**Background**

We are a small machine builder supplying technical colleges and workshops that pack light goods. They need a small delta robot, three arms carrying one level platform, hanging in its own open frame on a bench. Students must be able to see how it works. We expect to build 30 a year. The control cabinet and the guard are separate jobs.

**Goals**

- Carry 0.5 kg, tool included, anywhere in a cylinder 270 mm across and 120 mm high.
- Make 40 picks a minute: lift 25 mm, carry 250 mm, lower 25 mm and return, with 0.3 s of each cycle kept for gripping and release.
- Return to a taught point within 0.2 mm.
- On the stop button, halt within 150 mm from full speed. With the power off, the loaded platform may sink, but no faster than 75 mm/s.
- Need no routine greasing, and drip nothing on the goods.

**Constraints**

- At most 650 x 650 mm on the bench, 900 mm high and 26 kg, so that two people can place it.
- Existing tools bolt to six M3 threads on a 56 mm circle. They have a 40 mm boss that stands up through the mounting face, and an air line that comes from above. They hang 80 mm below that face and must reach the bench top.
- Nothing on the robot above 24 V. It must unplug from its cabinet by hand.
- Indoor use, dry, with some dust, 10 to 35 °C.
- Parts should cost no more than 6,000 euros per robot without the cabinet. Tooling has to pay for itself at 30 a year.

The designer's answer:

**What the cycle asks**

Forty picks a minute leave 1.5 s each, or 1.2 s for moving. A there-and-back cycle has two 250 mm carries and four 25 mm lifts. From rest to rest it takes 3.27/√a seconds, so 7.4 m/s² is enough. I plan for 15 m/s², which takes 0.84 s, and for 20 m/s² in a stop. With 0.3 kg allowed for the platform, 0.8 kg hangs from the rods. A stop on the way down puts 0.8 × (9.81 + 20) = 24 N on the platform, and a sideways stop puts 16 N on it.

**Reach is set by how far a rod end tilts**

Each upper arm is 135 mm long and each rod 450 mm. The shoulders stand 86 mm from the middle and the platform joints 46 mm. The arms swing 15.6 mm beside the middle, because the drives sit on one side of their brackets. Centring the arms would push every drive that much further across the head. The price is a little more rod tilt: at the brief's edge, asin((135 + 15.6)/450) = 19.6°.

Ordinary rod ends don't tilt that far. I take the high-misalignment kind, whose 15 mm ball has 9 mm necks. With a 6.5 mm race it tilts acos(9/15) − asin(6.5/15) = 27°. Rods of 350 mm would make a lower robot, but they would tilt 25.5° and leave almost nothing. Sprung ball cups tilt further and come apart in a crash, but they need made sockets and springs. Bought rod ends suit the cost aim better.

With the tilt held to 22° the platform covers 305 mm across, from 390 to 530 mm below the shoulders. The shoulder axes stand 606 mm above the bench, so the tool face travels from 68 to 208 mm above it. An 80 mm tool reaches the bench with some to spare. The elbows, rod ends included, swing out to 232 mm, inside the frame's clear half-width of 250 mm.

**Torque without backlash**

I estimate 6.3 N m at a shoulder in the hardest planned move and 8.9 N m in a stop; both are still to be tested. A motor driving the arm directly would be far too big for the head. A planetary gearbox with 10 arc minutes of play moves the elbow 135 × 0.0029 = 0.39 mm, which already breaks the 0.2 mm target. So each shoulder gets a size 14 strain wave set of 50 to 1 and a frameless 24 V motor. At 75% efficiency the motor's 0.1 N m gives 3.7 N m all day, and its 0.28 N m peak gives 10 N m. The top speed of 360°/s needs 3000 rpm.

The arm is carried on one side only. At the worst place in the work only about 0.52 of a rod pair's pull turns the arm, so peak torque means 10/(0.135 × 0.52) = 142 N along the pair. Rods leaning 22° turn about 53 N of that sideways at the elbow. With the arm's overhang, this tips the output bearing with about 10 N m. With the radial and axial pull added, a 25 x 41 x 8 crossed roller bearing sees 2 × 10/0.0327 + 131 + 0.45 × 53 = 770 N, against a rating of 3.83 kN. Two ordinary ball bearings would need a longer drive.

The wave generator sits between two small bearings 16 mm apart, one in the output flange and one in the stator holder. An encoder behind the rotor shaft reads a magnet on its end. One of its 4096 counts moves the elbow 0.004 mm. It only knows its angle within one motor turn, which is 7.2° at the arm, so the arms home on hard stops. A lug on each bearing retainer runs in a groove in the arm's back and ends the swing at −33° and +99°.

Goods lie under these gears, so the grease has to stay in. A sprung lip seal, two O-rings, the stator holder's wall and the sealed motor bearing close the room, which is filled once. The lip seal comes out to the front with the retainer, and the gear stays built.

**Light where it moves, cheap where it stands**

The rods are 12 x 10 carbon tubes, 408 mm long and 22 g each; steel of the same section would weigh 111 g. Bonded 6061 inserts take the rod ends, and one jig sets all lengths. The upper arms are milled from 14 mm 6061, with 6 mm pockets. Even if the 8 mm floor alone took the 53 N sideways, the stress there would be 53 × 104/423 = 13 MPa. The platform is a milled 6061 ring with a 44 mm opening for the tool's boss and air line.

The frame is 50 x 25 x 1.5 steel tube, sawn and welded. Castings would need patterns that 30 a year don't repay, and bolted aluminium profile has many joints that can work loose. A 3 mm wall would add about 12 kg and break the mass limit. With rigid corners the four posts resist sway with 4 × 12EI/L³ = 600 N/mm in their weak direction, so 16 N moves the roof 0.03 mm. Real corners will give more.

Laser-cut plates and three short flat tubes form a pedestal under the roof. The head bolts below it: a milled 6061 base plate, three dowelled brackets and a tie plate that joins their lower edges, since each bracket is loaded across its 12 mm thickness. Each bracket also has four spare holes and two M3 threads that have no duty yet. The gear housings, retainers and output flanges are turned from C45, and housings and flanges are ground at their seats. C45 expands with the steel bearings, and on the flange it takes a hardened seal track.

**Cables that never move**

All motors stand still, so no cable crosses a joint. Two 4 mm cables leave each motor cap and rise through the base plate and a printed PA12 duct inside a pedestal tube. They end in keyed push-pull sockets in a sheet cover between the roof members. The sockets are 12 mm across and the duct is 13 mm wide inside, so each drive is wired and tried on the bench and nothing is soldered on the robot.

**Building it**

The frame is welded, tapped and painted first. The head is bolted up, then each drive's sockets go up the duct and the drive follows into its bracket. After that come the cover, the arms and the rods with the platform. To change a rod, I take out two M4 screws.

**Check against the brief**

- Work space: met, 305 mm across and 140 mm high, of which 128 mm can be used with an 80 mm tool over the bench.
- Payload of 0.5 kg: to be tested. By my estimate the hardest stop leaves only about a tenth of the peak torque in hand. Before release that torque must be worked out in full, with the rods' mass and cold grease.
- 40 picks a minute: 0.84 + 0.3 s gives 52 on paper; to be tested, motor heating included. The hardest move takes 6.3 N m, so the cycle's RMS torque must first be worked out against the 3.7 N m.
- Return within 0.2 mm: to be tested. Rod-end play and frame sway matter more than the encoder; with the gear's wind-up, they have to be added up at the platform.
- Stop within 150 mm: 2.1²/(2 × 20) = 0.11 m on paper; to be tested. Button and controller may take (0.15 − 0.11)/2.1 = 0.019 s to react, and their delays aren't worked out yet.
- Sinking with the power off: I estimate under 50 mm/s; to be tested. There is no brake. The drivers short the motor phases, and gear drag does the rest. This saves room and money, but it is no safety brake. Unplugged, the motors lose that short: either gear drag alone is shown to keep to 75 mm/s, or the robot needs its own shorting contacts.
- Greasing and drips: gears filled for life, rod ends lined with PTFE; sealing to be tested.
- Dust and 10 to 35 °C: to be tested. The drives are closed, but the rod ends have no boots.
- Size: met, 550 x 550 x 783 mm of 650 x 650 x 900.
- Mass: met. My allowance was 21.5 kg, and the pieces add up to nearer 23 kg, of 26 allowed.
- Tool face, 24 V and unplugging by hand: met, with six M3 threads on 56 mm, 44 mm for the 40 mm boss, 24 V motors and push-pull sockets. The roof plate has no hole for the air line, which enters from the side between the pedestal tubes and then drops through the middle of the head.
- Cost: not costed. Stock tube, laser-cut plates, bought rod ends, three equal drives and no brakes serve it, but all parts must be priced against the 6,000 euros before release.
- Tooling: met. No made piece needs a mould, die or pattern, only simple jigs.
- Seeing how it works: met. Arms, rods and platform move in an open frame; the gears and motors are hidden in their housings.

Two more weak spots: the robot must home after every power-on, and one shoulder alone can't use its whole swing, because the other chains' rod ends run out of tilt. The controller has to watch that, in jogging too.

design.py (build123d, millimetres) builds the pieces and their assembly, and ends with product, the parts list, where each made piece names the folder of its shop programs. Its other words: bodies: what moves as one, the first standing still; joins: how the copies of a body hold; joints: a tree, each at 0 in the pose drawn; stops: copies that meet at the end of a range; loops: pins that close a linkage; couples: gears, screws, belts and cables; cables: drawn only; order: each copy with the way it comes from, and how far; show: about six seconds of the product at work; yearly: how many are made in a year; spec: the ratings, loads, sizes and flows of such a product; turn: leaves its place by turning; drives: what moves each axis; tools: tool points with their payload; unit: two parts of one bought reducer or screw; tolerances: datums, sizes and fits that matter, by piece. Part 1 of 2:

FILE: design.py
"""Mini delta robot in a welded frame: three strain wave drives, three parallelograms, one ring platform."""
import math
from collections import namedtuple

from build123d import *


# ---------------------------------------------------------------- threads and fits
PITCH = {2: 0.4, 2.5: 0.45, 3: 0.5, 4: 0.7, 5: 0.8, 6: 1}  # ISO metric coarse
CLEAR = {2: 2.4, 2.5: 2.9, 3: 3.4, 4: 4.5, 5: 5.5, 6: 6.6}  # ISO 273 medium
PILOT_PLAY = 0.04  # off the diameter of a spigot
CLOSE_PLAY = 0.02  # off a shaft that is pushed into a reamed hole
GEAR_PLAY = 0.01  # off the pilots of flexspline and wave generator
PRESS = 0.02  # between a ground pin or ring and the hole that it is pressed into
SLIP = 0.02  # on a reamed hole that slides onto an m6 dowel, where a second dowel or a spigot goes in with it
GRIP = 0.03  # by which a bought part of plastic or rubber is drawn into what holds it; its real ribs and lips stand further
CLAMP_GAP = 0.3  # a journal or a nut stops so far short, so that what it clamps takes the load
NIP = 0.1  # left under a screwed ring, so that its screws always load what it clamps
LEAD = 0.5  # lead-in chamfer
EDGE = 0.3  # small chamfer

# ---------------------------------------------------------------- frame
FRAME_W = 550
FRAME_H = 780
TUBE_A, TUBE_B = 50, 25
TUBE_WALL, TUBE_R = 1.5, 2.5
VENT_D, VENT_AT = 4, 200  # lets the air out in welding
FOOT_T, FOOT_DEEP = 3, 17
POST_L = FRAME_H - TUBE_A
CROSS_RAIL_L = FRAME_W - 2 * TUBE_B
SIDE_RAIL_L = FRAME_W - 2 * TUBE_A
ROOF_Z = FOOT_T + POST_L  # underside of the top rails
ROOF_W, ROOF_T, ROOF_R = 190, 5, 3
ROOF_L = 230  # front to back, over the two roof members

# Places on the head are (outward, sideways) for one chain; CHAINS turns them about the upright middle.
CHAINS = (180, 300, 60)
PEDESTAL_A, PEDESTAL_B, PEDESTAL_L, PEDESTAL_AT = 100, 20, 55, 67  # three flat tubes in a triangle
PEDESTAL_WALL, PEDESTAL_R = 2, 3
PEDESTAL_PLATE_T, PEDESTAL_PLATE_CORNER = 6, (79, 56)
STAR_FACE, STAR_W, STAR_R = -5, 50, 8  # each arm of the base plate: its leading side, width and root radius
AIR_HOLE = 20  # way for a tool's air line
CABLE_HOLE, CABLE_AT = 22, (70, -38)  # in the base plate, over the motor cap
DUCT_AT, DUCT_L, DUCT_W, DUCT_WALL, DUCT_PLAY = (PEDESTAL_AT, -33), 27, 15, 1, 0.5  # straight up through the pedestal
DUCT_TAB_T, DUCT_SCREW_AT = 2, 21
BASE_T, BASE_REACH = 14, 90
BASE_BOLTS = ((22, -40), (45, -46))  # M6
BRACKET_SCREWS, BRACKET_DOWELS = (26, 51, 76), (38, 64)  # M5 and 4 mm
BRACKET_SCREW_BORE, BRACKET_SCREW_SINK, BRACKET_THREAD = 9.5, 5.5, 10
DOWEL_D, DOWEL_L = 4, 16
BASE_TOP = ROOF_Z - ROOF_T - PEDESTAL_L - PEDESTAL_PLATE_T

# ---------------------------------------------------------------- brackets and tie plate
SHOULDER_R, SHOULDER_DROP = 86, 47  # from the middle, and under the base plate
SHOULDER_Z = BASE_TOP - BASE_T - SHOULDER_DROP
BRACKET_T, BRACKET_HALF, BRACKET_IN, BRACKET_OUT = 12, 39, 19, 124
BRACKET_TOP_R, BRACKET_R, BRACKET_ROOT_R = 6, 3, 4.5
BRACKET_MID = STAR_FACE - BRACKET_T / 2
SPARE_D, SPARE_CIRCLE = 3.3, 70
SENSOR_HOLES = ((-41, 19.5), (-41, -3.5))  # M3, left empty
TIE_D, TIE_T, TIE_SCREWS, TIE_THREAD = 90, 10, (25, 37), 12
TIE_HOLE = 30

# ---------------------------------------------------------------- bought parts of a drive
ROLLER_D, ROLLER_OD, ROLLER_B, ROLLER_CIRCLE, ROLLER_SIZE = 25, 41, 8, 32.7, 3  # crossed roller bearing
RATIO = 50  # short-cup strain wave set, size 14
SPLINE_OD, SPLINE_W, SPLINE_CIRCLE, TOOTH_CIRCLE = 50, 4.5, 44, 35.56
CUP_L, CUP_BOSS, CUP_BOSS_T, CUP_BORE, CUP_CIRCLE, CUP_WALL = 11, 23, 2, 11, 17, 0.4
WAVE_W, WAVE_BORE, WAVE_CIRCLE, WAVE_SINK, WAVE_BALLS = 4, 6, 12, 2.2, 23
MOTOR_OD, MOTOR_STACK, MOTOR_L, MOTOR_GAP_D, MOTOR_GAP, MOTOR_BORE = 40, 8, 15.2, 25.5, 0.4, 17  # frameless motor
MOTOR_RIM, MOTOR_SLOTS, MOTOR_POLES, ROTOR_OVER = 1.5, 12, 14, 2
PHASE_D, PHASE_STEP, THERMISTOR_L, THERMISTOR_LEAD_D = 1.2, 1.3, 3, 1
CABLE_D, CORE_D, CABLE_BEND = 4, 0.8, 14  # the screened motor and feedback cables
Bearing = namedtuple("Bearing", "bore inner outer outside width")  # inner, outer: where the rings' faces end
MOTOR_BEARING = Bearing(MOTOR_BORE, 18.7, 21.3, 23, 4)  # F6703, with two rubbing seals and clearance C3
BEARING_FLANGE_D, BEARING_FLANGE_T = 24.5, 0.8  # on its outer ring
PILOT_BEARING = Bearing(4, 5.6, 7.6, 9, 4)  # 684
SPRING_BORE, SPRING_OD, SPRING_T, SPRING_ROOM, SPRING_FREE = 6, 8.8, 0.2, 0.6, 0.9  # preloads both
MAGNET_D, MAGNET_T = 6, 2.5
SEAL_CORD, HOLDER_SEAL_CORD = 1, 1.5
LIP_SEAL_OD, LIP_SEAL_W = 38, 4  # slim rotary shaft seal on the output flange's collar

# ---------------------------------------------------------------- made parts of a drive
DRIVE_D, NOSE_D, DRIVE_CIRCLE, DRIVE_TURN = 73, 56, 65, 15  # the first of the six M4 stands DRIVE_TURN above level
NOSE_OUT, HOUSING_FLANGE = 10, 11
NOSE_RELIEF = 0.1  # off the nose's face, so that the retainer also clamps an output bearing of the least width that ISO 492 allows
RETAINER_NIP, RETAINER_BAND = NIP + NOSE_RELIEF, 0.02  # the gap under the retainer, and plus or minus on the faces that set it
CUP_ROOM, SPLINE_THREAD = 38, 4.5
PIN_D, PIN_L, DRIVE_PIN_L, DRIVE_PIN_IN = 3, 8, 18, 4.5  # dowels; the long one goes through bracket, housing and stator holder
RETAINER_T = 3
RETAINER_SPIGOT, RETAINER_WALL, RETAINER_CIRCLE, RETAINER_SCREWS, RETAINER_THREAD = 2.3, 1, 48.5, 8, 6.5  # the wall shields the lip seal
RETAINER_SEAL_D, RETAINER_SEAL_ROOM = 43.8, 0.8  # O-ring 41 x 1, squeezed by a fifth to a third as the bearing's width falls
STOP_R, STOP_W, STOP_H, STOP_HALF, STOP_PLAY = 19.5, 4, 3, 7.5, 0.1  # the retainer's lug, which runs in a groove in the arm's back
COLLAR_D, COLLAR_PLAY, COLLAR_SINK, COLLAR_RECESS = 32, 0.2, 4.5, (11, 3)
SEAL_LEAD_L, SEAL_LEAD_ANGLE = 1.5, 20  # eases the seal's lips onto the collar
HUB_CIRCLE = 25
HUB_THREAD, CUP_THREAD, CUP_SCREWS, HUB_PIN_IN = 5.6, 7, 9, 4.5
RING_THREAD, RING_PITCH, RING_RELIEF, RING_D, RING_T, RING_SLOT = 24, 0.5, (23.2, 1.5), 31, 2.5, (3, 0.8)  # the output bearing's nut
ROTOR_NECK_D, ROTOR_COLLAR_D, ROTOR_SPACER_T, WAVE_THREAD = 5.5, 18.6, 0.8, 4
PILOT_SEAT, MOTOR_SEAT = PILOT_BEARING.bore + 0.003, MOTOR_BEARING.bore + 0.005  # the middle of k5 (ISO 286): the inner rings are pressed on
MAGNET_BOSS_D, MAGNET_POCKET = 9, 6.1
BOND, ROTOR_PLAY = 0.05, 0.03  # room for retaining compound round the stator and in the rotor
WALL_GAP, WALL_T, HOLDER_HUB_D = 2.2, 1.5, 26  # the wall between gear and motor
CLAMP_D, CLAMP_T, CLAMP_BORE, CLAMP_NOTCH_W, CLAMP_CIRCLE, CLAMP_THREAD = 49, 1.6, 21.5, 7, 43, 5  # the plate over the motor bearing's flange
HOLDER_GROOVE_D, HOLDER_GROOVE_W, HOLDER_LAND = 47.6, 2, 2  # O-ring 47 x 1.5, squeezed by a fifth
HOLDER_D, HOLDER_FLANGE_T, HOLDER_CIRCLE, HOLDER_THREAD = 70, 3, 62, 6
STATOR_LIP, STATOR_BODY_D, STATOR_BODY_L = 39, 52, 13
CABLE_SPLIT, CABLE_START, CABLE_SQUEEZE = 3, 19, 0.3  # each cable's jacket: beside the middle, from the axis, under the strap
STRAP_W, STRAP_T, STRAP_TURN = 4.6, 1.2, 21
BOARD_T, BOARD_FLAT, BOARD_CIRCLE, BOARD_HOLE, BOARD_THREAD = 1.2, 18, 46, 2.2, 4.5
SENSOR_GAP = 2.4  # board to magnet
SOCKET_DEEP, SOCKET_H, PLUG_OUT = 4.3, 2.9, 1.5  # JST SH, side entry
FEEDBACK_PINS, THERMISTOR_PINS, HEADER_MOUTH = 8, 2, 9.5
CAP_L, CAP_DISH_D, CAP_DISH, CAP_HOLE = 20, 49, 4, 26
CAP_NOTCH_W, CAP_NOTCH_L = 8, 11
CAP_RIM, CAP_BORE, CAP_SLOT_W, CAP_SLOT_L, CAP_RELIEF_D, CAP_RELIEF = 0.6, 53, 14, 15, 5, 1.2
GROMMET_T, GROMMET_OVER = 3, 0.2
DISC_D, DISC_T = 40, 1

# ---------------------------------------------------------------- arms, rods and platform
ARM_L, ARM_T, ARM_HUB_R, ARM_TIP_R, ARM_GAP = 135, 14, 22.5, 10.5, 0.5
ARM_HOLE, ARM_SCREW_BORE, ARM_SCREW_SINK = 14, 8, 4
ARM_POCKETS, ARM_RIB, ARM_POCKET_R = ((31, 55), (62, 120)), 8, 3.5
ARM_POCKET_DEEP = 6
ROD_L, ROD_SPACING, ROD_D = 450, 60, 12
ROD_BORE = 10
EYE_BORE, EYE_D, EYE_W, EYE_STUD, EYE_THREAD = 6, 22, 6.5, 36, 22  # high-misalignment rod end M6; its race is as wide as its eye
BALL_D, BALL_W, NECK_D = 15, 14, 9  # its ball runs out into a neck on each side
ROD_END_TILT = math.floor(math.degrees(math.acos(NECK_D / BALL_D) - math.asin(EYE_W / BALL_D)))  # 27 degrees, with the whole race on the sphere
NUT_AT, NUT_T, NUT_FLATS = 16, 3, 10
INSERT_LIP = 2
INSERT_L, INSERT_GLUE = 20, 0.15
SHAFT_D, SHAFT_SHOULDER_D, SHAFT_CONE = 10, 12, 4
SHAFT_FLAT, SHAFT_FLAT_W = 0.5, 6
BALL_SCREW, BALL_THREAD = 4, 11
STUD_D, STUD_CONE = 12, 2
STUD_FLATS, STUD_THREAD, STUD_RELIEF = 10, 11, (4.6, 2)
PLATFORM_T, PLATFORM_R, LUG_W, LUG_REACH, LUG_ROOT_R = 15, 46, 35, 54, 6
PLATFORM_HOLE, TOOL_CIRCLE = 44, 56
LUG_THREAD = 14
POSE = (95, 88, 85)  # the three arms, in degrees below level
SWING, SWING_MARGIN = (-33, 99), 3  # from stop to stop, and what the controller keeps off each
STOP_TURN = -sum(SWING) / 2 - DRIVE_TURN  # the lug stands in the middle of the swing
STOP_GROOVE_HALF = (SWING[1] - SWING[0]) / 2 + STOP_HALF - math.degrees(STOP_PLAY / STOP_R)
SHAFT_L = ROD_SPACING - BALL_W
STUD_L = (SHAFT_L - LUG_W) / 2
JOURNAL_D, JOURNAL_L = EYE_BORE - CLOSE_PLAY, BALL_W - CLAMP_GAP
TUBE_AT = NUT_AT + NUT_T + INSERT_LIP

# ---------------------------------------------------------------- socket cover on the roof plate
COVER_T, COVER_R, COVER_HALF, COVER_H, COVER_W, COVER_CORNER = 2, 2, 76, 44, 176, 3
COVER_SCREW_AT, COVER_SLOT, SOCKET_Z = (87, 57), 6.5, 24
MOTOR_SOCKETS = ((-1, -24), (1, -68), (1, -2))  # for each chain: the left or right wall, and y
FEEDBACK_SOCKETS = ((-1, -2), (1, -46), (1, -24))
WINDOW_L, WINDOW_W, WINDOW_R = 104, 150, 6
LID_L, LID_W, LID_SCREW_AT = 140, 166, (61, 60)
CLINCH_HOLE, CLINCH_SHANK, CLINCH_D, CLINCH_H = 5.4, 0.9, 7.9, 2  # M4
# Push-pull socket of size 0, M9 x 0.6, with a cable collet; fitted from behind, and slim enough to pass the duct.
PANEL_HOLE, PANEL_THREAD, PANEL_PITCH, PANEL_FRONT, PANEL_NUT_FLATS, PANEL_NUT_T = 9.2, 9, 0.6, 6, 11, 2
SHELL_FLANGE_D, SHELL_FLANGE_T, SHELL_BACK, SHELL_COLLET, SHELL_BORE = 12, 2.5, 16, 4, 7
SHELL_INSERT, SHELL_CUPS = (-7, -1), -10

# ---------------------------------------------------------------- stations along a drive, from the bracket's front toward the motor
AT_HOUSING = NOSE_RELIEF - NOSE_OUT
AT_RETAINER = AT_HOUSING - RETAINER_NIP - RETAINER_T
AT_ARM = AT_RETAINER - ARM_GAP
AT_OUTPUT = AT_ARM - COLLAR_SINK
AT_ROLLER = AT_RETAINER + RETAINER_T + RETAINER_SPIGOT
AT_SEAL = AT_RETAINER + RETAINER_WALL
AT_RING = AT_ROLLER + ROLLER_B
AT_CUP = AT_RING + RING_T + CLAMP_GAP
AT_PILOT = AT_CUP - PILOT_BEARING.width
AT_BOSS = AT_CUP + CUP_BOSS_T
AT_CUP_END = AT_CUP + CUP_L
AT_SPLINE = AT_CUP_END - SPLINE_W
AT_WAVE = AT_CUP_END - WAVE_W
AT_HOLDER = AT_CUP_END + WALL_GAP
AT_CLAMP = AT_HOLDER - NIP - CLAMP_T
AT_BEARING = AT_HOLDER - BEARING_FLANGE_T
AT_SPACER = AT_BEARING + MOTOR_BEARING.width
AT_STACK = AT_SPACER + ROTOR_SPACER_T + ROTOR_OVER
AT_ROTOR_END = AT_STACK + MOTOR_STACK + ROTOR_OVER
AT_FLANGE = BRACKET_T + HOUSING_FLANGE
AT_HOLDER_SEAL = AT_FLANGE - HOLDER_LAND - HOLDER_GROOVE_W / 2
AT_CAP = AT_FLANGE + NIP
AT_BOARD = AT_FLANGE + STATOR_BODY_L
AT_MAGNET = AT_BOARD - SENSOR_GAP - MAGNET_T
AT_CABLE = AT_BOARD - (CABLE_D - CABLE_SQUEEZE) / 2
CAP_SKIRT = HOLDER_FLANGE_T - NIP
CAP_ROOM = CAP_L - CAP_DISH - CAP_RIM
WINDING_TOP = (MOTOR_L + MOTOR_STACK) / 2
WINDING_IN, WINDING_OUT = MOTOR_GAP_D / 2 + 1.3, MOTOR_OD / 2 - MOTOR_RIM
WINDING_MID = (WINDING_IN + WINDING_OUT) / 2

UP = (Align.CENTER, Align.CENTER, Align.MIN)
DOWN = (Align.CENTER, Align.CENTER, Align.MAX)
FLIP = Rot(180, 0, 0)


def turned(point, degrees):
    c, s = math.cos(math.radians(degrees)), math.sin(math.radians(degrees))
    return (point[0] * c - point[1] * s, point[0] * s + point[1] * c)


def circle_of(diameter, count, first=0):
    return [turned((diameter / 2, 0), first + k * 360 / count) for k in range(count)]


def four_of(x, y):
    return [(i * x, j * y) for i in (-1, 1) for j in (-1, 1)]


def on_chains(*points):
    return [turned(p, a) for a in CHAINS for p in points]


# ---------------------------------------------------------------- hole patterns
DRIVE_HOLES = circle_of(DRIVE_CIRCLE, 6)
BRACKET_HOLES = circle_of(DRIVE_CIRCLE, 6, DRIVE_TURN)
SPARE_HOLES = circle_of(SPARE_CIRCLE, 4)
RETAINER_HOLES = circle_of(RETAINER_CIRCLE, RETAINER_SCREWS, STOP_TURN + 180 / RETAINER_SCREWS)
RETAINER_PIN = turned((RETAINER_CIRCLE / 2, 0), STOP_TURN - 360 / RETAINER_SCREWS)
HOLDER_HOLES = circle_of(HOLDER_CIRCLE, 3, 30)
DRIVE_PIN = turned((HOLDER_CIRCLE / 2, 0), 210)
BRACKET_PIN = turned(DRIVE_PIN, DRIVE_TURN)
SPLINE_HOLES = circle_of(SPLINE_CIRCLE, 6, 30)
CUP_HOLES = circle_of(CUP_CIRCLE, CUP_SCREWS)
HUB_HOLES = circle_of(HUB_CIRCLE, 6, 30)
HUB_PIN = (HUB_CIRCLE / 2, 0)
WAVE_HOLES = circle_of(WAVE_CIRCLE, 4)
CLAMP_HOLES = circle_of(CLAMP_CIRCLE, 3, 30)
CLAMP_TURN = 30  # puts the clamp's notches over the circular spline's screws
BOARD_HOLES = circle_of(BOARD_CIRCLE, 3, 30)
STRAP_HOLES = [turned((0, BOARD_CIRCLE / 2), k * STRAP_TURN) for k in (-1, 1)]
TOOL_HOLES = circle_of(TOOL_CIRCLE, 6, 30)
BASE_BOLT_HOLES = on_chains(*BASE_BOLTS)
BASE_SCREW_HOLES = on_chains(*[(u, BRACKET_MID) for u in BRACKET_SCREWS])
BASE_DOWEL_HOLES = on_chains(*[(u, BRACKET_MID) for u in BRACKET_DOWELS])
TIE_HOLES = on_chains(*[(u, BRACKET_MID) for u in TIE_SCREWS])
CABLE_HOLES = on_chains(CABLE_AT)
DUCT_HOLES = on_chains((DUCT_AT[0], DUCT_AT[1] + DUCT_SCREW_AT))
COVER_HOLES = four_of(*COVER_SCREW_AT)
LID_HOLES = four_of(*LID_SCREW_AT)
LUG_ENDS = [Rot(0, 0, a) * Location((PLATFORM_R, k * LUG_W / 2, 0), (-k * 90, 0, 0)) for a in CHAINS for k in (-1, 1)]


def drill_depth(size, thread):
    """How deep a blind thread is drilled at full diameter."""
    return thread + 1.6 * PITCH[size]


def tapped(size, thread):
    """A blind tapped hole, down from the current locations."""
    CounterBoreHole((size - PITCH[size]) / 2, size / 2, thread, drill_depth(size, thread))


def half_section(*corners):
    """Half of a turned piece in the XZ plane, from corners (diameter, z) or (diameter, z, chamfer)."""
    points = [Vector(c[0] / 2, c[1]) for c in corners]
    outline = []
    for k, (corner, p) in enumerate(zip(corners, points)):
        sides = (points[k - 1], points[(k + 1) % len(points)])
        outline += [p + (q - p).normalized() * corner[2] for q in sides] if len(corner) > 2 else [p]
    return Plane.XZ * Face(Wire.make_polygon(outline))


def arc_slot(radius, middle, half, width):
    """Round-ended, about the origin; its ends' centres stand half (degrees) each side of middle."""
    with BuildSketch() as slot:
        SlotArc(Edge.make_circle(radius, start_angle=middle - half, end_angle=middle + half), width)
    return slot.sketch


# ================================================================ frame
def tube_section(plane, narrow=TUBE_B, wide=TUBE_A, wall=TUBE_WALL, radius=TUBE_R):
    with BuildSketch(plane) as section:
        RectangleRounded(narrow, wide, radius)
        RectangleRounded(narrow - 2 * wall, wide - 2 * wall, radius - wall, mode=Mode.SUBTRACT)
    return section.sketch


def rail(length, mitred=False):
    """On edge, along x, with its vent on top; a mitred one is longest toward -y."""
    with BuildPart() as tube:
        extrude(tube_section(Plane.YZ), amount=length / 2, both=True)
        if mitred:
            for side in (-1, 1):
                split(bisect_by=Plane((side * length / 2, -TUBE_B / 2, 0), z_dir=(-side, -1, 0)))
        with Locations((VENT_AT, 0, TUBE_A / 2)):
            Hole(VENT_D / 2, 2 * TUBE_WALL)
    return tube.part


def make_post():
    with BuildPart() as tube:
        extrude(tube_section(Plane.XY), amount=POST_L)
    return tube.part


def make_pedestal_tube():
    with BuildPart() as tube:
        extrude(tube_section(Plane.XY, PEDESTAL_B, PEDESTAL_A, PEDESTAL_WALL, PEDESTAL_R), amount=PEDESTAL_L)
    return tube.part


def make_top_rail():
    return rail(FRAME_W, mitred=True)


def make_cross_rail():
    return rail(CROSS_RAIL_L)


def make_side_rail():
    return rail(SIDE_RAIL_L)


def duct_slots():
    with BuildSketch() as slots:
        with Locations(*[Rot(0, 0, a) * Pos(*DUCT_AT) for a in CHAINS]):
            SlotOverall(DUCT_L + DUCT_PLAY, DUCT_W + DUCT_PLAY, rotation=90)
    return slots.sketch


def make_roof_plate():
    with BuildPart() as plate:
        with BuildSketch():
            RectangleRounded(ROOF_W, ROOF_L, ROOF_R)
        extrude(amount=ROOF_T)
        extrude(duct_slots(), amount=ROOF_T, mode=Mode.SUBTRACT)
        with Locations(*COVER_HOLES, *DUCT_HOLES):  # M4
            Hole(4 / 2)
    return plate.part


def make_pedestal_plate():
    out, side = PEDESTAL_PLATE_CORNER
    with BuildPart() as plate:
        with BuildSketch() as outline:
            Polygon(*on_chains((out, -side), (out, side)), align=None)
            fillet(outline.vertices(), ROOF_R)
        extrude(amount=PEDESTAL_PLATE_T)
        Hole(AIR_HOLE / 2)
        extrude(duct_slots(), amount=PEDESTAL_PLATE_T, mode=Mode.SUBTRACT)
        with Locations(*BASE_BOLT_HOLES):  # M6
            Hole(6 / 2)
    return plate.part


def make_cable_duct():
    """Hangs from the roof plate, leads a drive's two sockets up through the pedestal tube and keeps their cables off the plates' edges"""
    with BuildPart() as duct:
        with BuildSketch():
            with Locations((0, DUCT_SCREW_AT)):
                Circle(DUCT_W / 2)
            Rectangle(DUCT_W, DUCT_SCREW_AT, align=(Align.CENTER, Align.MIN))
            SlotOverall(DUCT_L, DUCT_W, rotation=90)
        extrude(amount=DUCT_TAB_T)
        with BuildSketch():
            SlotOverall(DUCT_L, DUCT_W, rotation=90)
        extrude(amount=BASE_TOP + DUCT_PLAY - ROOF_Z)
        with BuildSketch():
            SlotOverall(DUCT_L - 2 * DUCT_WALL, DUCT_W - 2 * DUCT_WALL, rotation=90)
        extrude(amount=ROOF_Z - BASE_TOP, both=True, mode=Mode.SUBTRACT)
        chamfer(duct.edges().group_by(Axis.Z)[0], EDGE)
        fillet(duct.faces().sort_by(Axis.Z)[-1].inner_wires()[0].edges(), LEAD)
        with Locations((0, DUCT_SCREW_AT)):
            Hole(CLEAR[4] / 2)
    return duct.part


def make_socket_cover():
    """A hat section; the roof members stand before its open ends"""
    side, top, low = COVER_HALF + COVER_T / 2, COVER_H - COVER_T / 2, COVER_T / 2
    with BuildPart() as cover:
        with BuildSketch(Plane.XZ):
            with BuildLine() as middle:
                FilletPolyline((-ROOF_W / 2, low), (-side, low), (-side, top), (side, top), (side, low), (ROOF_W / 2, low), radius=COVER_R + COVER_T / 2)
            trace(middle.line, COVER_T)
        extrude(amount=COVER_W / 2, both=True)
        fillet([e for k in (0, -1) for e in cover.edges().filter_by(Axis.Z).group_by(Axis.X)[k]], COVER_CORNER)
        with BuildSketch():
            RectangleRounded(WINDOW_L, WINDOW_W, WINDOW_R)  # reaches the sockets' backs
            with Locations(*COVER_HOLES):  # slots take up what four bends stray
                SlotOverall(COVER_SLOT, CLEAR[4])
            with Locations(*LID_HOLES):
                Circle(CLINCH_HOLE / 2)
        extrude(amount=COVER_H, mode=Mode.SUBTRACT)
        with Locations(*[Location((wall * side, y, SOCKET_Z), (0, 90, 0)) for wall, y in MOTOR_SOCKETS + FEEDBACK_SOCKETS]):
            Hole(PANEL_HOLE / 2, COVER_T)
    return cover.part


def make_cover_lid():
    """Lies on the socket cover, below the top of the rails"""
    with BuildPart() as lid:
        with BuildSketch():
            RectangleRounded(LID_L, LID_W, WINDOW_R)
        extrude(amount=COVER_T)
        with Locations(*LID_HOLES):
            Hole(CLEAR[4] / 2)
    return lid.part


# ================================================================ head
def base_outline():
    """Three arms in a pinwheel, one over each bracket."""
    root = (STAR_W - STAR_FACE - STAR_FACE / 2) / math.sin(math.radians(60))
    with BuildSketch() as outline:
        Polygon(*on_chains((BASE_REACH, STAR_FACE - STAR_W), (BASE_REACH, STAR_FACE), (root, STAR_FACE)), align=None)
        fillet(outline.vertices().sort_by_distance((0, 0, 0))[:3], STAR_R)
    return outline.sketch


def make_base_plate():
    with BuildPart() as plate:
        extrude(base_outline(), amount=BASE_T)
        Hole(AIR_HOLE / 2)
        with Locations(*CABLE_HOLES):
            Hole(CABLE_HOLE / 2)
        with Locations(*BASE_BOLT_HOLES):
            Hole(CLEAR[6] / 2)
        with Locations(*BASE_DOWEL_HOLES):
            Hole((DOWEL_D - PRESS) / 2)
        with Locations(*[(*p, BASE_T) for p in BASE_SCREW_HOLES]):
            CounterBoreHole(CLEAR[5] / 2, BRACKET_SCREW_BORE / 2, BRACKET_SCREW_SINK)
    return plate.part


def bracket_outline():
    inner, outer, step = BRACKET_IN - SHOULDER_R, BRACKET_OUT - SHOULDER_R, BASE_REACH - SHOULDER_R
    with BuildSketch() as outline:
        Polygon((inner, -BRACKET_HALF), (outer, -BRACKET_HALF), (outer, BRACKET_HALF), (step, BRACKET_HALF), (step, SHOULDER_DROP), (inner, SHOULDER_DROP), align=None)
        for corner, radius in (((outer, BRACKET_HALF), BRACKET_TOP_R), ((outer, -BRACKET_HALF), BRACKET_R), ((step, BRACKET_HALF), BRACKET_ROOT_R)):
            fillet(outline.vertices().sort_by_distance((*corner, 0))[0], radius)
    return outline.sketch


def make_bracket():
    """About the shoulder axis: x outward, y up, z toward the motor."""
    with BuildPart() as bracket:
        extrude(bracket_outline(), amount=BRACKET_T)
        with Locations((TIE_D / 2 - SHOULDER_R, TIE_T - BRACKET_HALF)):  # step for the tie plate
            Box(TIE_D, TIE_T, BRACKET_T, align=(Align.MAX, Align.MAX, Align.MIN), mode=Mode.SUBTRACT)
        Hole(NOSE_D / 2)  # H7
        chamfer(bracket.edges().filter_by(GeomType.CIRCLE).group_by(SortBy.RADIUS)[-1].sort_by(Axis.Z)[-1], LEAD)
        with Locations(*BRACKET_HOLES):
            Hole(CLEAR[4] / 2)
        with Locations(*SPARE_HOLES):
            Hole(SPARE_D / 2)
        with Locations(*SENSOR_HOLES):
            Hole(3 / 2)
        with Locations((*BRACKET_PIN, BRACKET_T)):  # clocks the drive
            Hole(PIN_D / 2, DRIVE_PIN_IN + LEAD)
        with Locations(*[Location((u - SHOULDER_R, SHOULDER_DROP, BRACKET_T / 2), (-90, 0, 0)) for u in BRACKET_SCREWS]):
            tapped(5, BRACKET_THREAD)
        with Locations(*[Location((u - SHOULDER_R, SHOULDER_DROP, BRACKET_T / 2), (-90, 0, 0)) for u in BRACKET_DOWELS]):
            Hole((DOWEL_D + SLIP) / 2, DOWEL_L / 2 + 1)
        with Locations(*[Location((u - SHOULDER_R, TIE_T - BRACKET_HALF, BRACKET_T / 2), (90, 0, 0)) for u in TIE_SCREWS]):
            tapped(4, TIE_THREAD)
    return bracket.part


def make_tie_plate():
    with BuildPart() as plate:
        revolve(half_section((TIE_HOLE, 0, LEAD), (TIE_D, 0, LEAD), (TIE_D, TIE_T, LEAD), (TIE_HOLE, TIE_T, LEAD)), Axis.Z)
        with Locations(*TIE_HOLES):
            Hole(CLEAR[4] / 2)
    return plate.part


# ================================================================ drive: made pieces, each from its front face toward the motor
def make_reducer_housing():
    """The seats of the output bearing and of the circular spline are ground in one holding."""
    nose, length, seal = BRACKET_T - AT_HOUSING, AT_FLANGE - AT_HOUSING, RETAINER_SEAL_ROOM - RETAINER_NIP
    roller, spline = AT_RING - AT_HOUSING, AT_SPLINE - AT_HOUSING
    with BuildPart() as housing:
        revolve(half_section((RETAINER_SEAL_D, 0), (NOSE_D - PILOT_PLAY, 0, LEAD), (NOSE_D - PILOT_PLAY, nose), (DRIVE_D, nose, LEAD), (DRIVE_D, length, LEAD),
                             (SPLINE_OD, length, LEAD), (SPLINE_OD, spline), (CUP_ROOM, spline, EDGE), (CUP_ROOM, roller, EDGE), (ROLLER_OD, roller),
                             (ROLLER_OD, seal, EDGE), (RETAINER_SEAL_D, seal)), Axis.Z)
        with Locations(*DRIVE_HOLES):  # M4, entered from both sides
            Hole(4 / 2)
        with Locations(DRIVE_PIN):
            Hole((PIN_D - PRESS) / 2)
        with Locations(*[Pos(*p) * FLIP for p in RETAINER_HOLES]):
            tapped(2.5, RETAINER_THREAD)
        with Locations(RETAINER_PIN):
            Hole((PIN_D - PRESS) / 2, PIN_L - RETAINER_T + LEAD)
        with Locations(*[(*p, spline) for p in SPLINE_HOLES]):
            tapped(3, SPLINE_THREAD)
        with Locations(*[(*p, length) for p in HOLDER_HOLES]):
            tapped(3, HOLDER_THREAD)
    return housing.part


def make_bearing_retainer():
    """Clamps the output bearing's outer ring, holds the lip seal in an H8 bore, and carries the arm's end stop. It comes off to the front with the seal, and the gear stays built."""
    bore, end = COLLAR_D + COLLAR_PLAY, RETAINER_T + RETAINER_SPIGOT
    with BuildPart() as retainer:
        revolve(half_section((bore, 0, EDGE), (NOSE_D - PILOT_PLAY, 0, EDGE), (NOSE_D - PILOT_PLAY, RETAINER_T), (ROLLER_OD - PILOT_PLAY, RETAINER_T),
                             (ROLLER_OD - PILOT_PLAY, end, EDGE), (LIP_SEAL_OD, end, EDGE), (LIP_SEAL_OD, RETAINER_WALL), (bore, RETAINER_WALL)), Axis.Z)
        extrude(arc_slot(STOP_R, STOP_TURN, STOP_HALF, STOP_W), amount=STOP_H, dir=(0, 0, -1))
        with Locations(*[Pos(*p) * FLIP for p in RETAINER_HOLES]):
            CounterSinkHole(CLEAR[2.5] / 2, 2.24 * 2.5 / 2, counter_sink_angle=90)  # ISO 10642
        with Locations(RETAINER_PIN):
            Hole((PIN_D + SLIP) / 2)
    return retainer.part


def make_output_flange():
    """Carries the arm in front and the flexspline behind. The collar is hardened under the seal's lips; collar, journal, spigot and bore are then ground in one holding"""
    collar, ring, seat, end, floor = [z - AT_OUTPUT for z in (AT_ROLLER, AT_RING, AT_CUP, AT_BOSS, AT_PILOT - SPRING_ROOM)]
    outside, spigot, (neck, relief) = COLLAR_D - PILOT_PLAY, CUP_BORE - GEAR_PLAY, RING_RELIEF
    nose = outside - 2 * SEAL_LEAD_L * math.tan(math.radians(SEAL_LEAD_ANGLE))
    with BuildPart() as flange:
        revolve(half_section((COLLAR_RECESS[0], 0, EDGE), (nose, 0), (outside, SEAL_LEAD_L), (outside, collar),
                             (ROLLER_D, collar), (ROLLER_D, ring - relief, EDGE),  # h6, and shorter than the ring
                             (neck, ring - relief), (neck, ring), (RING_THREAD, ring), (RING_THREAD, seat, EDGE), (spigot, seat), (spigot, end, EDGE),
                             (PILOT_BEARING.outside, end, EDGE), (PILOT_BEARING.outside, floor), (0, floor), (0, COLLAR_RECESS[1]), COLLAR_RECESS), Axis.Z)
        with Locations(*[Pos(*p) * FLIP for p in HUB_HOLES]):
            tapped(4, HUB_THREAD)
        with Locations(HUB_PIN):
            Hole((PIN_D - PRESS) / 2, HUB_PIN_IN + LEAD)
        with Locations(*[(*p, seat) for p in CUP_HOLES]):
            tapped(3, CUP_THREAD)
    return flange.part


def make_bearing_nut():
    """M24 x 0.5; clamps the output bearing's inner ring against the flange's collar, with 15 N m on threadlocker"""
    with BuildPart() as nut:
        revolve(half_section((RING_THREAD, 0), (RING_D, 0), (RING_D, RING_T, EDGE), (RING_THREAD, RING_T)), Axis.Z)
        with Locations((0, 0, RING_T), Location((0, 0, RING_T), (0, 0, 90))):  # slots for a tube key
            Box(2 * RING_D, *RING_SLOT, align=DOWN, mode=Mode.SUBTRACT)
    return nut.part


def make_rotor_shaft():
    """Runs in a bearing on each side of the wave generator, and carries the rotor and the encoder's magnet. Its seats are ground in one holding, the bearings' to k5"""
    neck, wave, collar, bearing, rotor, boss, floor = [z - AT_PILOT for z in (AT_CUP, AT_WAVE, AT_CUP_END, AT_BEARING, AT_SPACER, AT_ROTOR_END, AT_MAGNET)]
    pilot, seat, end = WAVE_BORE - GEAR_PLAY, MOTOR_BORE - ROTOR_PLAY, floor + MAGNET_T
    with BuildPart() as shaft:
        revolve(half_section((0, 0), (PILOT_SEAT, 0, EDGE), (PILOT_SEAT, neck), (ROTOR_NECK_D, neck), (ROTOR_NECK_D, wave - LEAD), (pilot, wave), (pilot, collar),
                             (ROTOR_COLLAR_D, collar), (ROTOR_COLLAR_D, bearing), (MOTOR_SEAT, bearing), (MOTOR_SEAT, rotor), (seat, rotor), (seat, boss, LEAD),
                             (MAGNET_BOSS_D, boss), (MAGNET_BOSS_D, end, EDGE), (MAGNET_POCKET, end), (MAGNET_POCKET, floor), (0, floor)), Axis.Z)
        with Locations(*[Pos(*p, collar) * FLIP for p in WAVE_HOLES]):
            tapped(2, WAVE_THREAD)
    return shaft.part


def make_rotor_spacer():
    """Between the motor bearing's inner ring and the bonded rotor"""
    with BuildPart() as spacer:
        Cylinder(ROTOR_COLLAR_D / 2, ROTOR_SPACER_T, align=UP)
        Hole((MOTOR_BORE + BOND) / 2)
    return spacer.part


def rim_notches(circle, width, z):
    """Open to the rim, one at each of six screws."""
    with BuildSketch(Plane.XY.offset(z)) as notches:
        with PolarLocations((circle + width) / 2, len(DRIVE_HOLES)):
            SlotCenterToCenter(width, width)
    return notches.sketch


def make_stator_holder():
    """Shuts the gear's grease room, and centres motor bearing, stator and board on the circular spline's bore; screwed and dowelled to the housing"""
    hub, groove, flange, stack, end = [z - AT_HOLDER for z in (AT_SPACER, AT_HOLDER_SEAL - HOLDER_GROOVE_W / 2, AT_FLANGE, AT_STACK, AT_BOARD)]
    spigot, outside, bore = SPLINE_OD - CLOSE_PLAY, HOLDER_D - COLLAR_PLAY, MOTOR_BEARING.outside  # H7: the bearing is pushed in by hand
    top = flange + HOLDER_FLANGE_T
    with BuildPart() as holder:
        revolve(half_section((bore, 0, EDGE), (spigot, 0, LEAD), (spigot, groove), (HOLDER_GROOVE_D, groove),
                             (HOLDER_GROOVE_D, groove + HOLDER_GROOVE_W), (spigot, groove + HOLDER_GROOVE_W), (spigot, flange), (outside, flange), (outside, top, EDGE),
                             (STATOR_BODY_D, top), (STATOR_BODY_D, end, EDGE), (MOTOR_OD + BOND, end, LEAD), (MOTOR_OD + BOND, stack), (STATOR_LIP, stack),
                             (STATOR_LIP, WALL_T), (HOLDER_HUB_D, WALL_T), (HOLDER_HUB_D, hub), (bore, hub)), Axis.Z)
        extrude(rim_notches(DRIVE_CIRCLE, CLEAR[4], flange), amount=HOLDER_FLANGE_T, mode=Mode.SUBTRACT)
        with Locations(*[(*p, top) for p in HOLDER_HOLES]):
            CounterSinkHole(CLEAR[3] / 2, 2.24 * 3 / 2, counter_sink_angle=90)  # ISO 10642
        with Locations(DRIVE_PIN):
            Hole(PIN_D / 2)
        with Locations((-CABLE_SPLIT, 0, end), (CABLE_SPLIT, 0, end)):  # beds of the two cables
            Box(CABLE_D, STATOR_BODY_D, CABLE_D - CABLE_SQUEEZE, align=(Align.CENTER, Align.MIN, Align.MAX), mode=Mode.SUBTRACT)
        with Locations(*[(*p, end) for p in BOARD_HOLES + STRAP_HOLES]):
            tapped(2, BOARD_THREAD)
        with Locations(*[Rot(0, 0, CLAMP_TURN) * Pos(*p) * FLIP for p in CLAMP_HOLES]):
            tapped(2, CLAMP_THREAD)
    return holder.part


def make_bearing_clamp():
    """Centres on the motor bearing's flange, and presses it on the stator holder's wall with about 200 N, warm or cold; the gear pulls with 23 N at most"""
    recess, floor = BEARING_FLANGE_D + COLLAR_PLAY, AT_BEARING - AT_CLAMP
    with BuildPart() as clamp:
        revolve(half_section((CLAMP_BORE, 0), (CLAMP_D, 0), (CLAMP_D, CLAMP_T), (recess, CLAMP_T, EDGE), (recess, floor), (CLAMP_BORE, floor)), Axis.Z)
        extrude(rim_notches(SPLINE_CIRCLE, CLAMP_NOTCH_W, 0), amount=CLAMP_T, mode=Mode.SUBTRACT)  # for the heads of the circular spline's screws
        with Locations(*[Pos(*p) * FLIP for p in CLAMP_HOLES]):
            CounterSinkHole(CLEAR[2] / 2, 2.24 * 2 / 2, counter_sink_angle=90)  # ISO 10642
    return clamp.part


def strap_outline():
    with BuildSketch() as outline:
        with Locations((0, STRAP_HOLES[0][1])):
            SlotCenterToCenter(2 * STRAP_HOLES[0][0], STRAP_W)
    return outline.sketch


def make_cable_strap():
    """Grips both cables' jackets, and their turned-back screens, in the stator holder's rim"""
    with BuildPart() as strap:
        extrude(strap_outline(), amount=STRAP_T)
        with Locations(*STRAP_HOLES):
            Hole(CLEAR[2] / 2)
    return strap.part


GROMMET_HOLES = [(k * CABLE_SPLIT, AT_CABLE - AT_CAP - CAP_SKIRT) for k in (-1, 1)]


def grommet_outline():
    with BuildSketch() as outline:
        Rectangle(CAP_SLOT_W + GROMMET_OVER, CAP_SLOT_L - CAP_SKIRT + GROMMET_OVER, align=(Align.CENTER, Align.MIN))
    return outline.sketch


def make_cable_grommet():
    """Stays on the cables, and fills the cap's slot round them"""
    with BuildPart() as grommet:
        extrude(grommet_outline(), amount=GROMMET_T)
        with Locations(*GROMMET_HOLES):
            Hole(CABLE_D / 2)
    return grommet.part


def make_motor_cap():
    """Dished toward its centre hole; its skirt centres it on the stator holder's flange."""
    with BuildPart() as cap:
        revolve(half_section((HOLDER_D, 0, EDGE), (DRIVE_D, 0, EDGE), (DRIVE_D, CAP_L, LEAD), (CAP_DISH_D, CAP_L), (CAP_HOLE, CAP_L - CAP_DISH),
                             (CAP_HOLE, CAP_ROOM), (CAP_BORE, CAP_ROOM), (CAP_BORE, CAP_SKIRT, LEAD), (HOLDER_D, CAP_SKIRT)), Axis.Z)
        extrude(rim_notches(DRIVE_CIRCLE, CAP_NOTCH_W, CAP_L), amount=-CAP_NOTCH_L, mode=Mode.SUBTRACT)  # for the screws' heads
        with Locations(*DRIVE_HOLES):
            Hole(CLEAR[4] / 2)
        with Locations(*[(*p, CAP_ROOM) for p in BOARD_HOLES + STRAP_HOLES]):  # room for the heads of the M2 screws
            Cylinder(CAP_RELIEF_D / 2, CAP_RELIEF, align=UP, mode=Mode.SUBTRACT)
        Box(CAP_SLOT_W, DRIVE_D, CAP_SLOT_L, align=(Align.CENTER, Align.MIN, Align.MIN), mode=Mode.SUBTRACT)  # the cap lifts off its cables
    return cap.part


def make_cap_disc():
    with BuildPart() as disc:
        Cylinder(DISC_D / 2, DISC_T, align=UP)
    return disc.part


def make_encoder_board():
    """The motor's angle sensor and its line driver"""
    with BuildPart() as board:
        Cylinder(STATOR_BODY_D / 2, BOARD_T, align=UP)
        split(bisect_by=Plane.XZ.offset(-BOARD_FLAT))  # leaves the cables their way
        with Locations(*BOARD_HOLES):
            Hole(BOARD_HOLE / 2)
    return board.part


# ================================================================ arms, rods and platform
ARM_TAPER = math.asin((ARM_HUB_R - ARM_TIP_R) / ARM_L)


def arm_half_width(x):
    return ARM_HUB_R / math.cos(ARM_TAPER) - x * math.tan(ARM_TAPER)


def arm_outline():
    s, c = math.sin(ARM_TAPER), math.cos(ARM_TAPER)
    hub, tip = [(ARM_HUB_R * s, k * ARM_HUB_R * c) for k in (1, -1)], [(ARM_L + ARM_TIP_R * s, k * ARM_TIP_R * c) for k in (1, -1)]
    with BuildSketch() as outline:
        with BuildLine():
            ThreePointArc(hub[0], (-ARM_HUB_R, 0), hub[1])
            Line(hub[1], tip[1])
            ThreePointArc(tip[1], (ARM_L + ARM_TIP_R, 0), tip[0])
            Line(tip[0], hub[0])
        make_face()
    return outline.sketch


def arm_pockets():
    with BuildSketch(Plane.XY.offset(ARM_T)) as pockets:
        for start, end in ARM_POCKETS:
            wide, narrow = arm_half_width(start) - ARM_RIB, arm_half_width(end) - ARM_RIB
            Polygon((start, -wide), (end, -narrow), (end, narrow), (start, wide), align=None)
        fillet(pockets.vertices(), ARM_POCKET_R)
    return pockets.sketch


def make_upper_arm():
    """From the shoulder along x; its back, toward the drive, lies on z = 0."""
    with BuildPart() as arm:
        extrude(arm_outline(), amount=ARM_T)
        extrude(arm_pockets(), amount=-ARM_POCKET_DEEP, mode=Mode.SUBTRACT)
        revolve(half_section((0, 0), (COLLAR_D + 2 * EDGE, 0), (COLLAR_D, EDGE), (COLLAR_D, COLLAR_SINK), (0, COLLAR_SINK)), Axis.Z, mode=Mode.SUBTRACT)  # pilot, H7
        extrude(arc_slot(STOP_R, 0, STOP_GROOVE_HALF, STOP_W + 2 * STOP_PLAY), amount=STOP_H, dir=(0, 0, 1), mode=Mode.SUBTRACT)  # for the stop lug
        Hole(ARM_HOLE / 2)
        with Locations(*[(*p, ARM_T) for p in HUB_HOLES]):
            CounterBoreHole(CLEAR[4] / 2, ARM_SCREW_BORE / 2, ARM_SCREW_SINK)
        with Locations((*HUB_PIN, COLLAR_SINK)):
            Hole(PIN_D / 2, PIN_L - HUB_PIN_IN + LEAD)
        with Locations((ARM_L, 0)):
            Hole(SHAFT_D / 2)  # H7
        with Locations((ARM_L, 0, ARM_T)):  # lead-in, which clears the root of the shaft's shoulder
            CounterSinkHole(SHAFT_D / 2, SHAFT_D / 2 + EDGE, counter_sink_angle=90)
        with Locations(Location((ARM_L, 0, ARM_T / 2), (90, 0, 0))):  # M4 set screws, one from each edge
            Hole(4 / 2)
    return arm.part


def make_cross_shaft():
    """Pushed home until its shoulder lies on the arm's front, and then locked. A ball slides onto the journal at each end, and is clamped against the neck."""
    neck, end, outside = SHAFT_L / 2, SHAFT_L / 2 + JOURNAL_L, SHAFT_D - CLOSE_PLAY
    with BuildPart() as shaft:
        revolve(half_section((0, -end), (JOURNAL_D, -end, EDGE), (JOURNAL_D, -neck), (NECK_D, -neck), (outside, SHAFT_CONE - neck), (outside, ARM_T / 2), (SHAFT_SHOULDER_D, ARM_T / 2),
                             (SHAFT_SHOULDER_D, neck - SHAFT_CONE), (NECK_D, neck), (JOURNAL_D, neck), (JOURNAL_D, end, EDGE), (0, end)), Axis.Z)
        with Locations(Pos(0, 0, end), FLIP * Pos(0, 0, end)):
            tapped(BALL_SCREW, BALL_THREAD)
        with Locations((0, SHAFT_D / 2, 0), (0, -SHAFT_D / 2, 0)):  # flats for the set screws
            Box(SHAFT_D, 2 * SHAFT_FLAT, SHAFT_FLAT_W, mode=Mode.SUBTRACT)
    return shaft.part


def make_ball_stud():
    """Screws into the platform's lug with 5 N m, and ends like the cross shaft."""
    end, (neck, relief) = STUD_L + JOURNAL_L, STUD_RELIEF
    with BuildPart() as stud:
        revolve(half_section((0, -STUD_THREAD), (EYE_BORE, -STUD_THREAD, LEAD), (EYE_BORE, -relief), (neck, -relief), (neck, 0), (STUD_D, 0), (STUD_D, STUD_L - STUD_CONE),
                             (NECK_D, STUD_L), (JOURNAL_D, STUD_L), (JOURNAL_D, end, EDGE), (0, end)), Axis.Z)
        with Locations((0, 0, end)):
            tapped(BALL_SCREW, BALL_THREAD)
        Box(2 * STUD_D, STUD_FLATS, 4 * end, mode=Mode.INTERSECT)  # spanner flats
    return stud.part


def make_rod_insert():
    """Tapped M6 right through, and bonded into the carbon tube in a jig that sets the rod's length."""
    spigot = ROD_BORE - INSERT_GLUE
    with BuildPart() as insert:
        revolve(half_section((EYE_BORE, 0), (ROD_D, 0), (ROD_D, INSERT_LIP), (spigot, INSERT_LIP), (spigot, INSERT_L, LEAD), (EYE_BORE, INSERT_L)), Axis.Z)
    return insert.part


def platform_outline():
    root = LUG_W * math.sin(math.radians(60))  # the lugs stand on three sides of a hexagon
    with BuildSketch() as outline:
        Polygon(*on_chains((root, -LUG_W / 2), (LUG_REACH, -LUG_W / 2), (LUG_REACH, LUG_W / 2), (root, LUG_W / 2)), align=None)
        fillet(outline.vertices().sort_by_distance((0, 0, 0))[:6], LUG_ROOT_R)
    return outline.sketch


def make_platform():
    with BuildPart() as platform:
        extrude(platform_outline(), amount=PLATFORM_T / 2, both=True)
        Hole(PLATFORM_HOLE / 2)
        with Locations(*TOOL_HOLES):  # M3, for the tool
            Hole(3 / 2)
        with Locations(*LUG_ENDS):  # drilled through, M6 from each end
            CounterBoreHole((EYE_BORE - PITCH[EYE_BORE]) / 2, EYE_BORE / 2, LUG_THREAD, LUG_W / 2)
    return platform.part

# ================================================================ bought parts
KEY = {2: 1.5, 2.5: 2, 3: 2.5, 4: 3, 5: 4, 6: 5}
SUNK_KEY = {2: 1.3, 2.5: 1.5, 3: 2}
CAP_HEAD = {2: 3.8, 2.5: 4.5, 3: 5.5, 4: 7, 5: 8.5}
BUTTON_HEAD = {3: (5.7, 1.65, 2), 4: (7.6, 2.2, 2.5), 6: (10.5, 3.3, 4)}  # diameter, height, key


def hexagon(flats, z):
    return Plane.XY.offset(z) * Face(Wire.make_polygon(circle_of(flats / math.cos(math.radians(30)), 6)))


def make_cap_screw(size, length):  # ISO 4762
    with BuildPart() as screw:
        revolve(half_section((0, -length), (size, -length, size / 10), (size, 0), (CAP_HEAD[size], 0), (CAP_HEAD[size], size, size / 10), (0, size)), Axis.Z)
        extrude(hexagon(KEY[size], size), amount=-0.55 * size, mode=Mode.SUBTRACT)
    return screw.part


def make_button_screw(size, length):  # ISO 7380
    head, high, key = BUTTON_HEAD[size]
    with BuildPart() as screw:
        with BuildSketch(Plane.XZ):
            with BuildLine():
                Polyline((0.6 * key, high), (0, high), (0, -length), (0.4 * size, -length), (size / 2, size / 10 - length), (size / 2, 0), (head / 2, 0), (head / 2, 0.15 * high))
                RadiusArc((head / 2, 0.15 * high), (0.6 * key, high), -0.55 * head)
            make_face()
        revolve(axis=Axis.Z)
        extrude(hexagon(key, high), amount=-0.65 * high, mode=Mode.SUBTRACT)
    return screw.part


def make_sunk_screw(size, length):  # ISO 10642
    with BuildPart() as screw:
        revolve(half_section((0, -length), (size, -length, size / 10), (size, -0.62 * size), (2.24 * size, 0), (0, 0)), Axis.Z)
        extrude(hexagon(SUNK_KEY[size], 0), amount=-0.45 * size, mode=Mode.SUBTRACT)
    return screw.part


def make_set_screw(length):  # ISO 4026 M4
    with BuildPart() as screw:
        revolve(half_section((0, -length), (4, -length, LEAD), (4, 0), (0, 0)), Axis.Z)
        extrude(hexagon(2, 0), amount=-2, mode=Mode.SUBTRACT)
    return screw.part


def make_dowel(d, length):  # ISO 2338
    with BuildPart() as pin:
        revolve(half_section((0, 0), (d, 0, d / 10), (d, length, d / 10), (0, length)), Axis.Z)
    return pin.part


def make_lock_nut():  # ISO 4035 M6
    with BuildPart() as nut:
        extrude(hexagon(NUT_FLATS, 0), amount=NUT_T)
        revolve(half_section((EYE_BORE, 0), (NUT_FLATS + 2, 0, 1), (NUT_FLATS + 2, NUT_T, 1), (EYE_BORE, NUT_T)), Axis.Z, mode=Mode.INTERSECT)
    return nut.part


def make_clinch_nut():  # M4, for sheet from 1 mm
    with BuildPart() as nut:
        revolve(half_section((4, -CLINCH_SHANK), (CLINCH_HOLE, -CLINCH_SHANK), (CLINCH_HOLE, 0), (CLINCH_D, 0), (CLINCH_D, CLINCH_H), (4, CLINCH_H)), Axis.Z)
    return nut.part


def make_rod_end_body():
    """A round head with two flats, which blends into the stud."""
    root = Vector(EYE_BORE / 2, EYE_THREAD - EYE_STUD)
    blend = turned((EYE_D / 2, 0), math.degrees(math.atan2(root.Y, root.X) + math.acos(EYE_D / 2 / root.length)))
    with BuildPart() as body:
        with BuildSketch(Plane.XZ):
            with BuildLine():
                Polyline((0, EYE_D / 2), (0, -EYE_STUD), (root.X - LEAD, -EYE_STUD), (root.X, LEAD - EYE_STUD), root, blend)
                ThreePointArc(blend, (EYE_D / 2, 0), (0, EYE_D / 2))
            make_face()
        revolve(axis=Axis.Z)
        Box(2 * EYE_D, EYE_W, 3 * EYE_STUD, mode=Mode.INTERSECT)
        Sphere(BALL_D / 2 + 0.03, mode=Mode.SUBTRACT)
    return body.part


def make_rod_end_ball():
    with BuildPart() as ball:
        Sphere(BALL_D / 2)
        Box(BALL_D, BALL_D, BALL_W, mode=Mode.INTERSECT)
        Cylinder(NECK_D / 2, BALL_W)
        Hole(EYE_BORE / 2)
    return ball.part


def make_carbon_tube():
    with BuildPart() as tube:
        Cylinder(ROD_D / 2, ROD_L - 2 * TUBE_AT, align=UP)
        Hole(ROD_BORE / 2)
    return tube.part


def make_roller_ring(outer):
    """Crossed roller bearing; the row of rollers is one ridge on the inner ring."""
    p, h, mid = ROLLER_CIRCLE, 0.707 * ROLLER_SIZE, ROLLER_B / 2
    if outer:
        corners = ((p + 0.5, 0), (ROLLER_OD, 0, 0.4), (ROLLER_OD, ROLLER_B, 0.4), (p + 0.5, ROLLER_B), (p + 0.5, mid + h), (p + 0.5 + 2 * h, mid), (p + 0.5, mid - h))
    else:
        corners = ((ROLLER_D, 0, 0.4), (p - 0.5, 0), (p - 0.5, mid - h), (p, mid - h), (p + 2 * h, mid), (p, mid + h), (p - 0.5, mid + h), (p - 0.5, ROLLER_B), (ROLLER_D, ROLLER_B, 0.4))
    with BuildPart() as ring:
        revolve(half_section(*corners), Axis.Z)
    return ring.part


def make_ball_bearing_ring(size, outer, flanged=False):
    """The outer ring holds the seals, which lie below its faces; the row of balls is one ridge on it, in the inner ring's track."""
    b, inside, mid = size.width, size.inner + 0.1, size.width / 2
    if outer:
        corners = ((inside, EDGE), (size.outer, EDGE), (size.outer, 0), (size.outside, 0, 0.15), (size.outside, b, 0.15), (size.outer, b), (size.outer, b - EDGE), (inside, b - EDGE),
                   (inside, mid + EDGE), (inside - 2 * EDGE, mid), (inside, mid - EDGE))
    else:
        corners = ((size.bore, 0, 0.15), (size.inner, 0), (size.inner, mid - EDGE), (size.inner - 2 * EDGE, mid), (size.inner, mid + EDGE), (size.inner, b), (size.bore, b, 0.15))
    with BuildPart() as ring:
        revolve(half_section(*corners), Axis.Z)
        if flanged:
            revolve(half_section((size.outer, 0), (BEARING_FLANGE_D, 0), (BEARING_FLANGE_D, BEARING_FLANGE_T), (size.outer, BEARING_FLANGE_T)), Axis.Z)
    return ring.part


def make_lip_seal():
    """The air side lies on z = 0, with a dust lip; the sprung lip faces the grease. Both are drawn as they sit on the collar."""
    shaft, outside = (COLLAR_D - PILOT_PLAY) / 2 - GRIP, LIP_SEAL_OD / 2 + GRIP
    case = ((0.93, 0), (1, 0.1), (1, 0.9), (0.93, 1), (0.76, 1), (0.72, 0.95), (0.72, 0.28))  # in parts of its height and width
    lips = ((0.4, 0.28), (0.33, 0.42), (0.4, 0.56), (0.4, 0.76), (0.48, 0.8), (0.48, 0.88), (0.4, 0.95), (0.3, 0.95), (0, 0.74), (0, 0.7), (0.27, 0.28), (0.27, 0.19),
            (0, 0.1), (0, 0.04), (0.29, 0))
    with BuildPart() as seal:
        with BuildSketch(Plane.XZ):
            Polygon(*[(shaft + a * (outside - shaft), b * LIP_SEAL_W) for a, b in case + lips], align=None)
            with Locations((shaft + 0.45 * (outside - shaft), 0.66 * LIP_SEAL_W)):  # garter spring
                Circle(0.07 * LIP_SEAL_W)
        revolve(axis=Axis.Z)
    return seal.part


def make_preload_spring():
    """At its free height, and so drawn into the bearing's outer ring, which it presses."""
    with BuildPart() as spring:
        with BuildSketch(Plane.XZ):
            with BuildLine():
                low, high = [ThreePointArc((-SPRING_OD / 2, SPRING_FREE - SPRING_T + z), (0, z), (SPRING_OD / 2, SPRING_FREE - SPRING_T + z)) for z in (0, SPRING_T)]
                Line(low @ 0, high @ 0)
                Line(low @ 1, high @ 1)
            make_face()
        extrude(amount=SPRING_OD, both=True)
        Cylinder(SPRING_OD / 2 - GRIP, 2 * SPRING_OD, mode=Mode.INTERSECT)
        Hole(SPRING_BORE / 2)
    return spring.part


def make_circular_spline():
    with BuildPart() as ring:  # the fine teeth of the set are smooth faces here
        revolve(half_section((TOOTH_CIRCLE + 0.07, 0), (SPLINE_OD, 0, LEAD), (SPLINE_OD, SPLINE_W, LEAD), (TOOTH_CIRCLE + 0.07, SPLINE_W)), Axis.Z)
        with Locations(*SPLINE_HOLES):
            Hole(CLEAR[3] / 2)
    return ring.part


def make_flexspline():
    outside, inside = TOOTH_CIRCLE - 0.25, TOOTH_CIRCLE - 0.25 - 3 * CUP_WALL
    with BuildPart() as cup:
        revolve(half_section((CUP_BORE, 0), (CUP_BOSS, 0), (CUP_BOSS, LEAD), (outside, LEAD, 1), (outside, CUP_L), (inside, CUP_L),
                             (inside, LEAD + CUP_WALL, 0.7), (CUP_BOSS, LEAD + CUP_WALL), (CUP_BOSS, CUP_BOSS_T), (CUP_BORE, CUP_BOSS_T)), Axis.Z)
        with Locations(*CUP_HOLES):
            Hole(CLEAR[3] / 2)
    return cup.part


def make_wave_generator():
    """Its cam is oval, and is supplied bored and drilled for the rotor shaft; here it is round, with the bearing in one piece"""
    ball, track = 0.07 * TOOTH_CIRCLE, 0.41 * TOOTH_CIRCLE
    with BuildPart() as plug:
        Cylinder(0.475 * TOOTH_CIRCLE, WAVE_W, align=UP)
        with BuildSketch(Plane.XY.offset(WAVE_W)):  # gap between the races of its thin bearing
            Circle(track + 0.4 * ball)
            Circle(track - 0.4 * ball, mode=Mode.SUBTRACT)
        extrude(amount=-WAVE_W / 2, mode=Mode.SUBTRACT)
        with Locations(*[(*p, WAVE_W / 2) for p in circle_of(2 * track, WAVE_BALLS)]):
            Sphere(ball / 2)
        Hole(WAVE_BORE / 2)
        with Locations(*[Pos(*p) * FLIP for p in WAVE_HOLES]):
            CounterBoreHole(CLEAR[2] / 2, CAP_HEAD[2] / 2 + 0.2, WAVE_SINK)
    return plug.part


def make_motor_stack():
    with BuildPart() as stack:
        Cylinder(MOTOR_OD / 2, MOTOR_STACK, align=UP)
        Hole(MOTOR_GAP_D / 2)
        with PolarLocations(MOTOR_GAP_D / 2, MOTOR_SLOTS):  # slot mouths between the teeth
            Box(2.4, 1.2, MOTOR_STACK, align=UP, mode=Mode.SUBTRACT)
    return stack.part
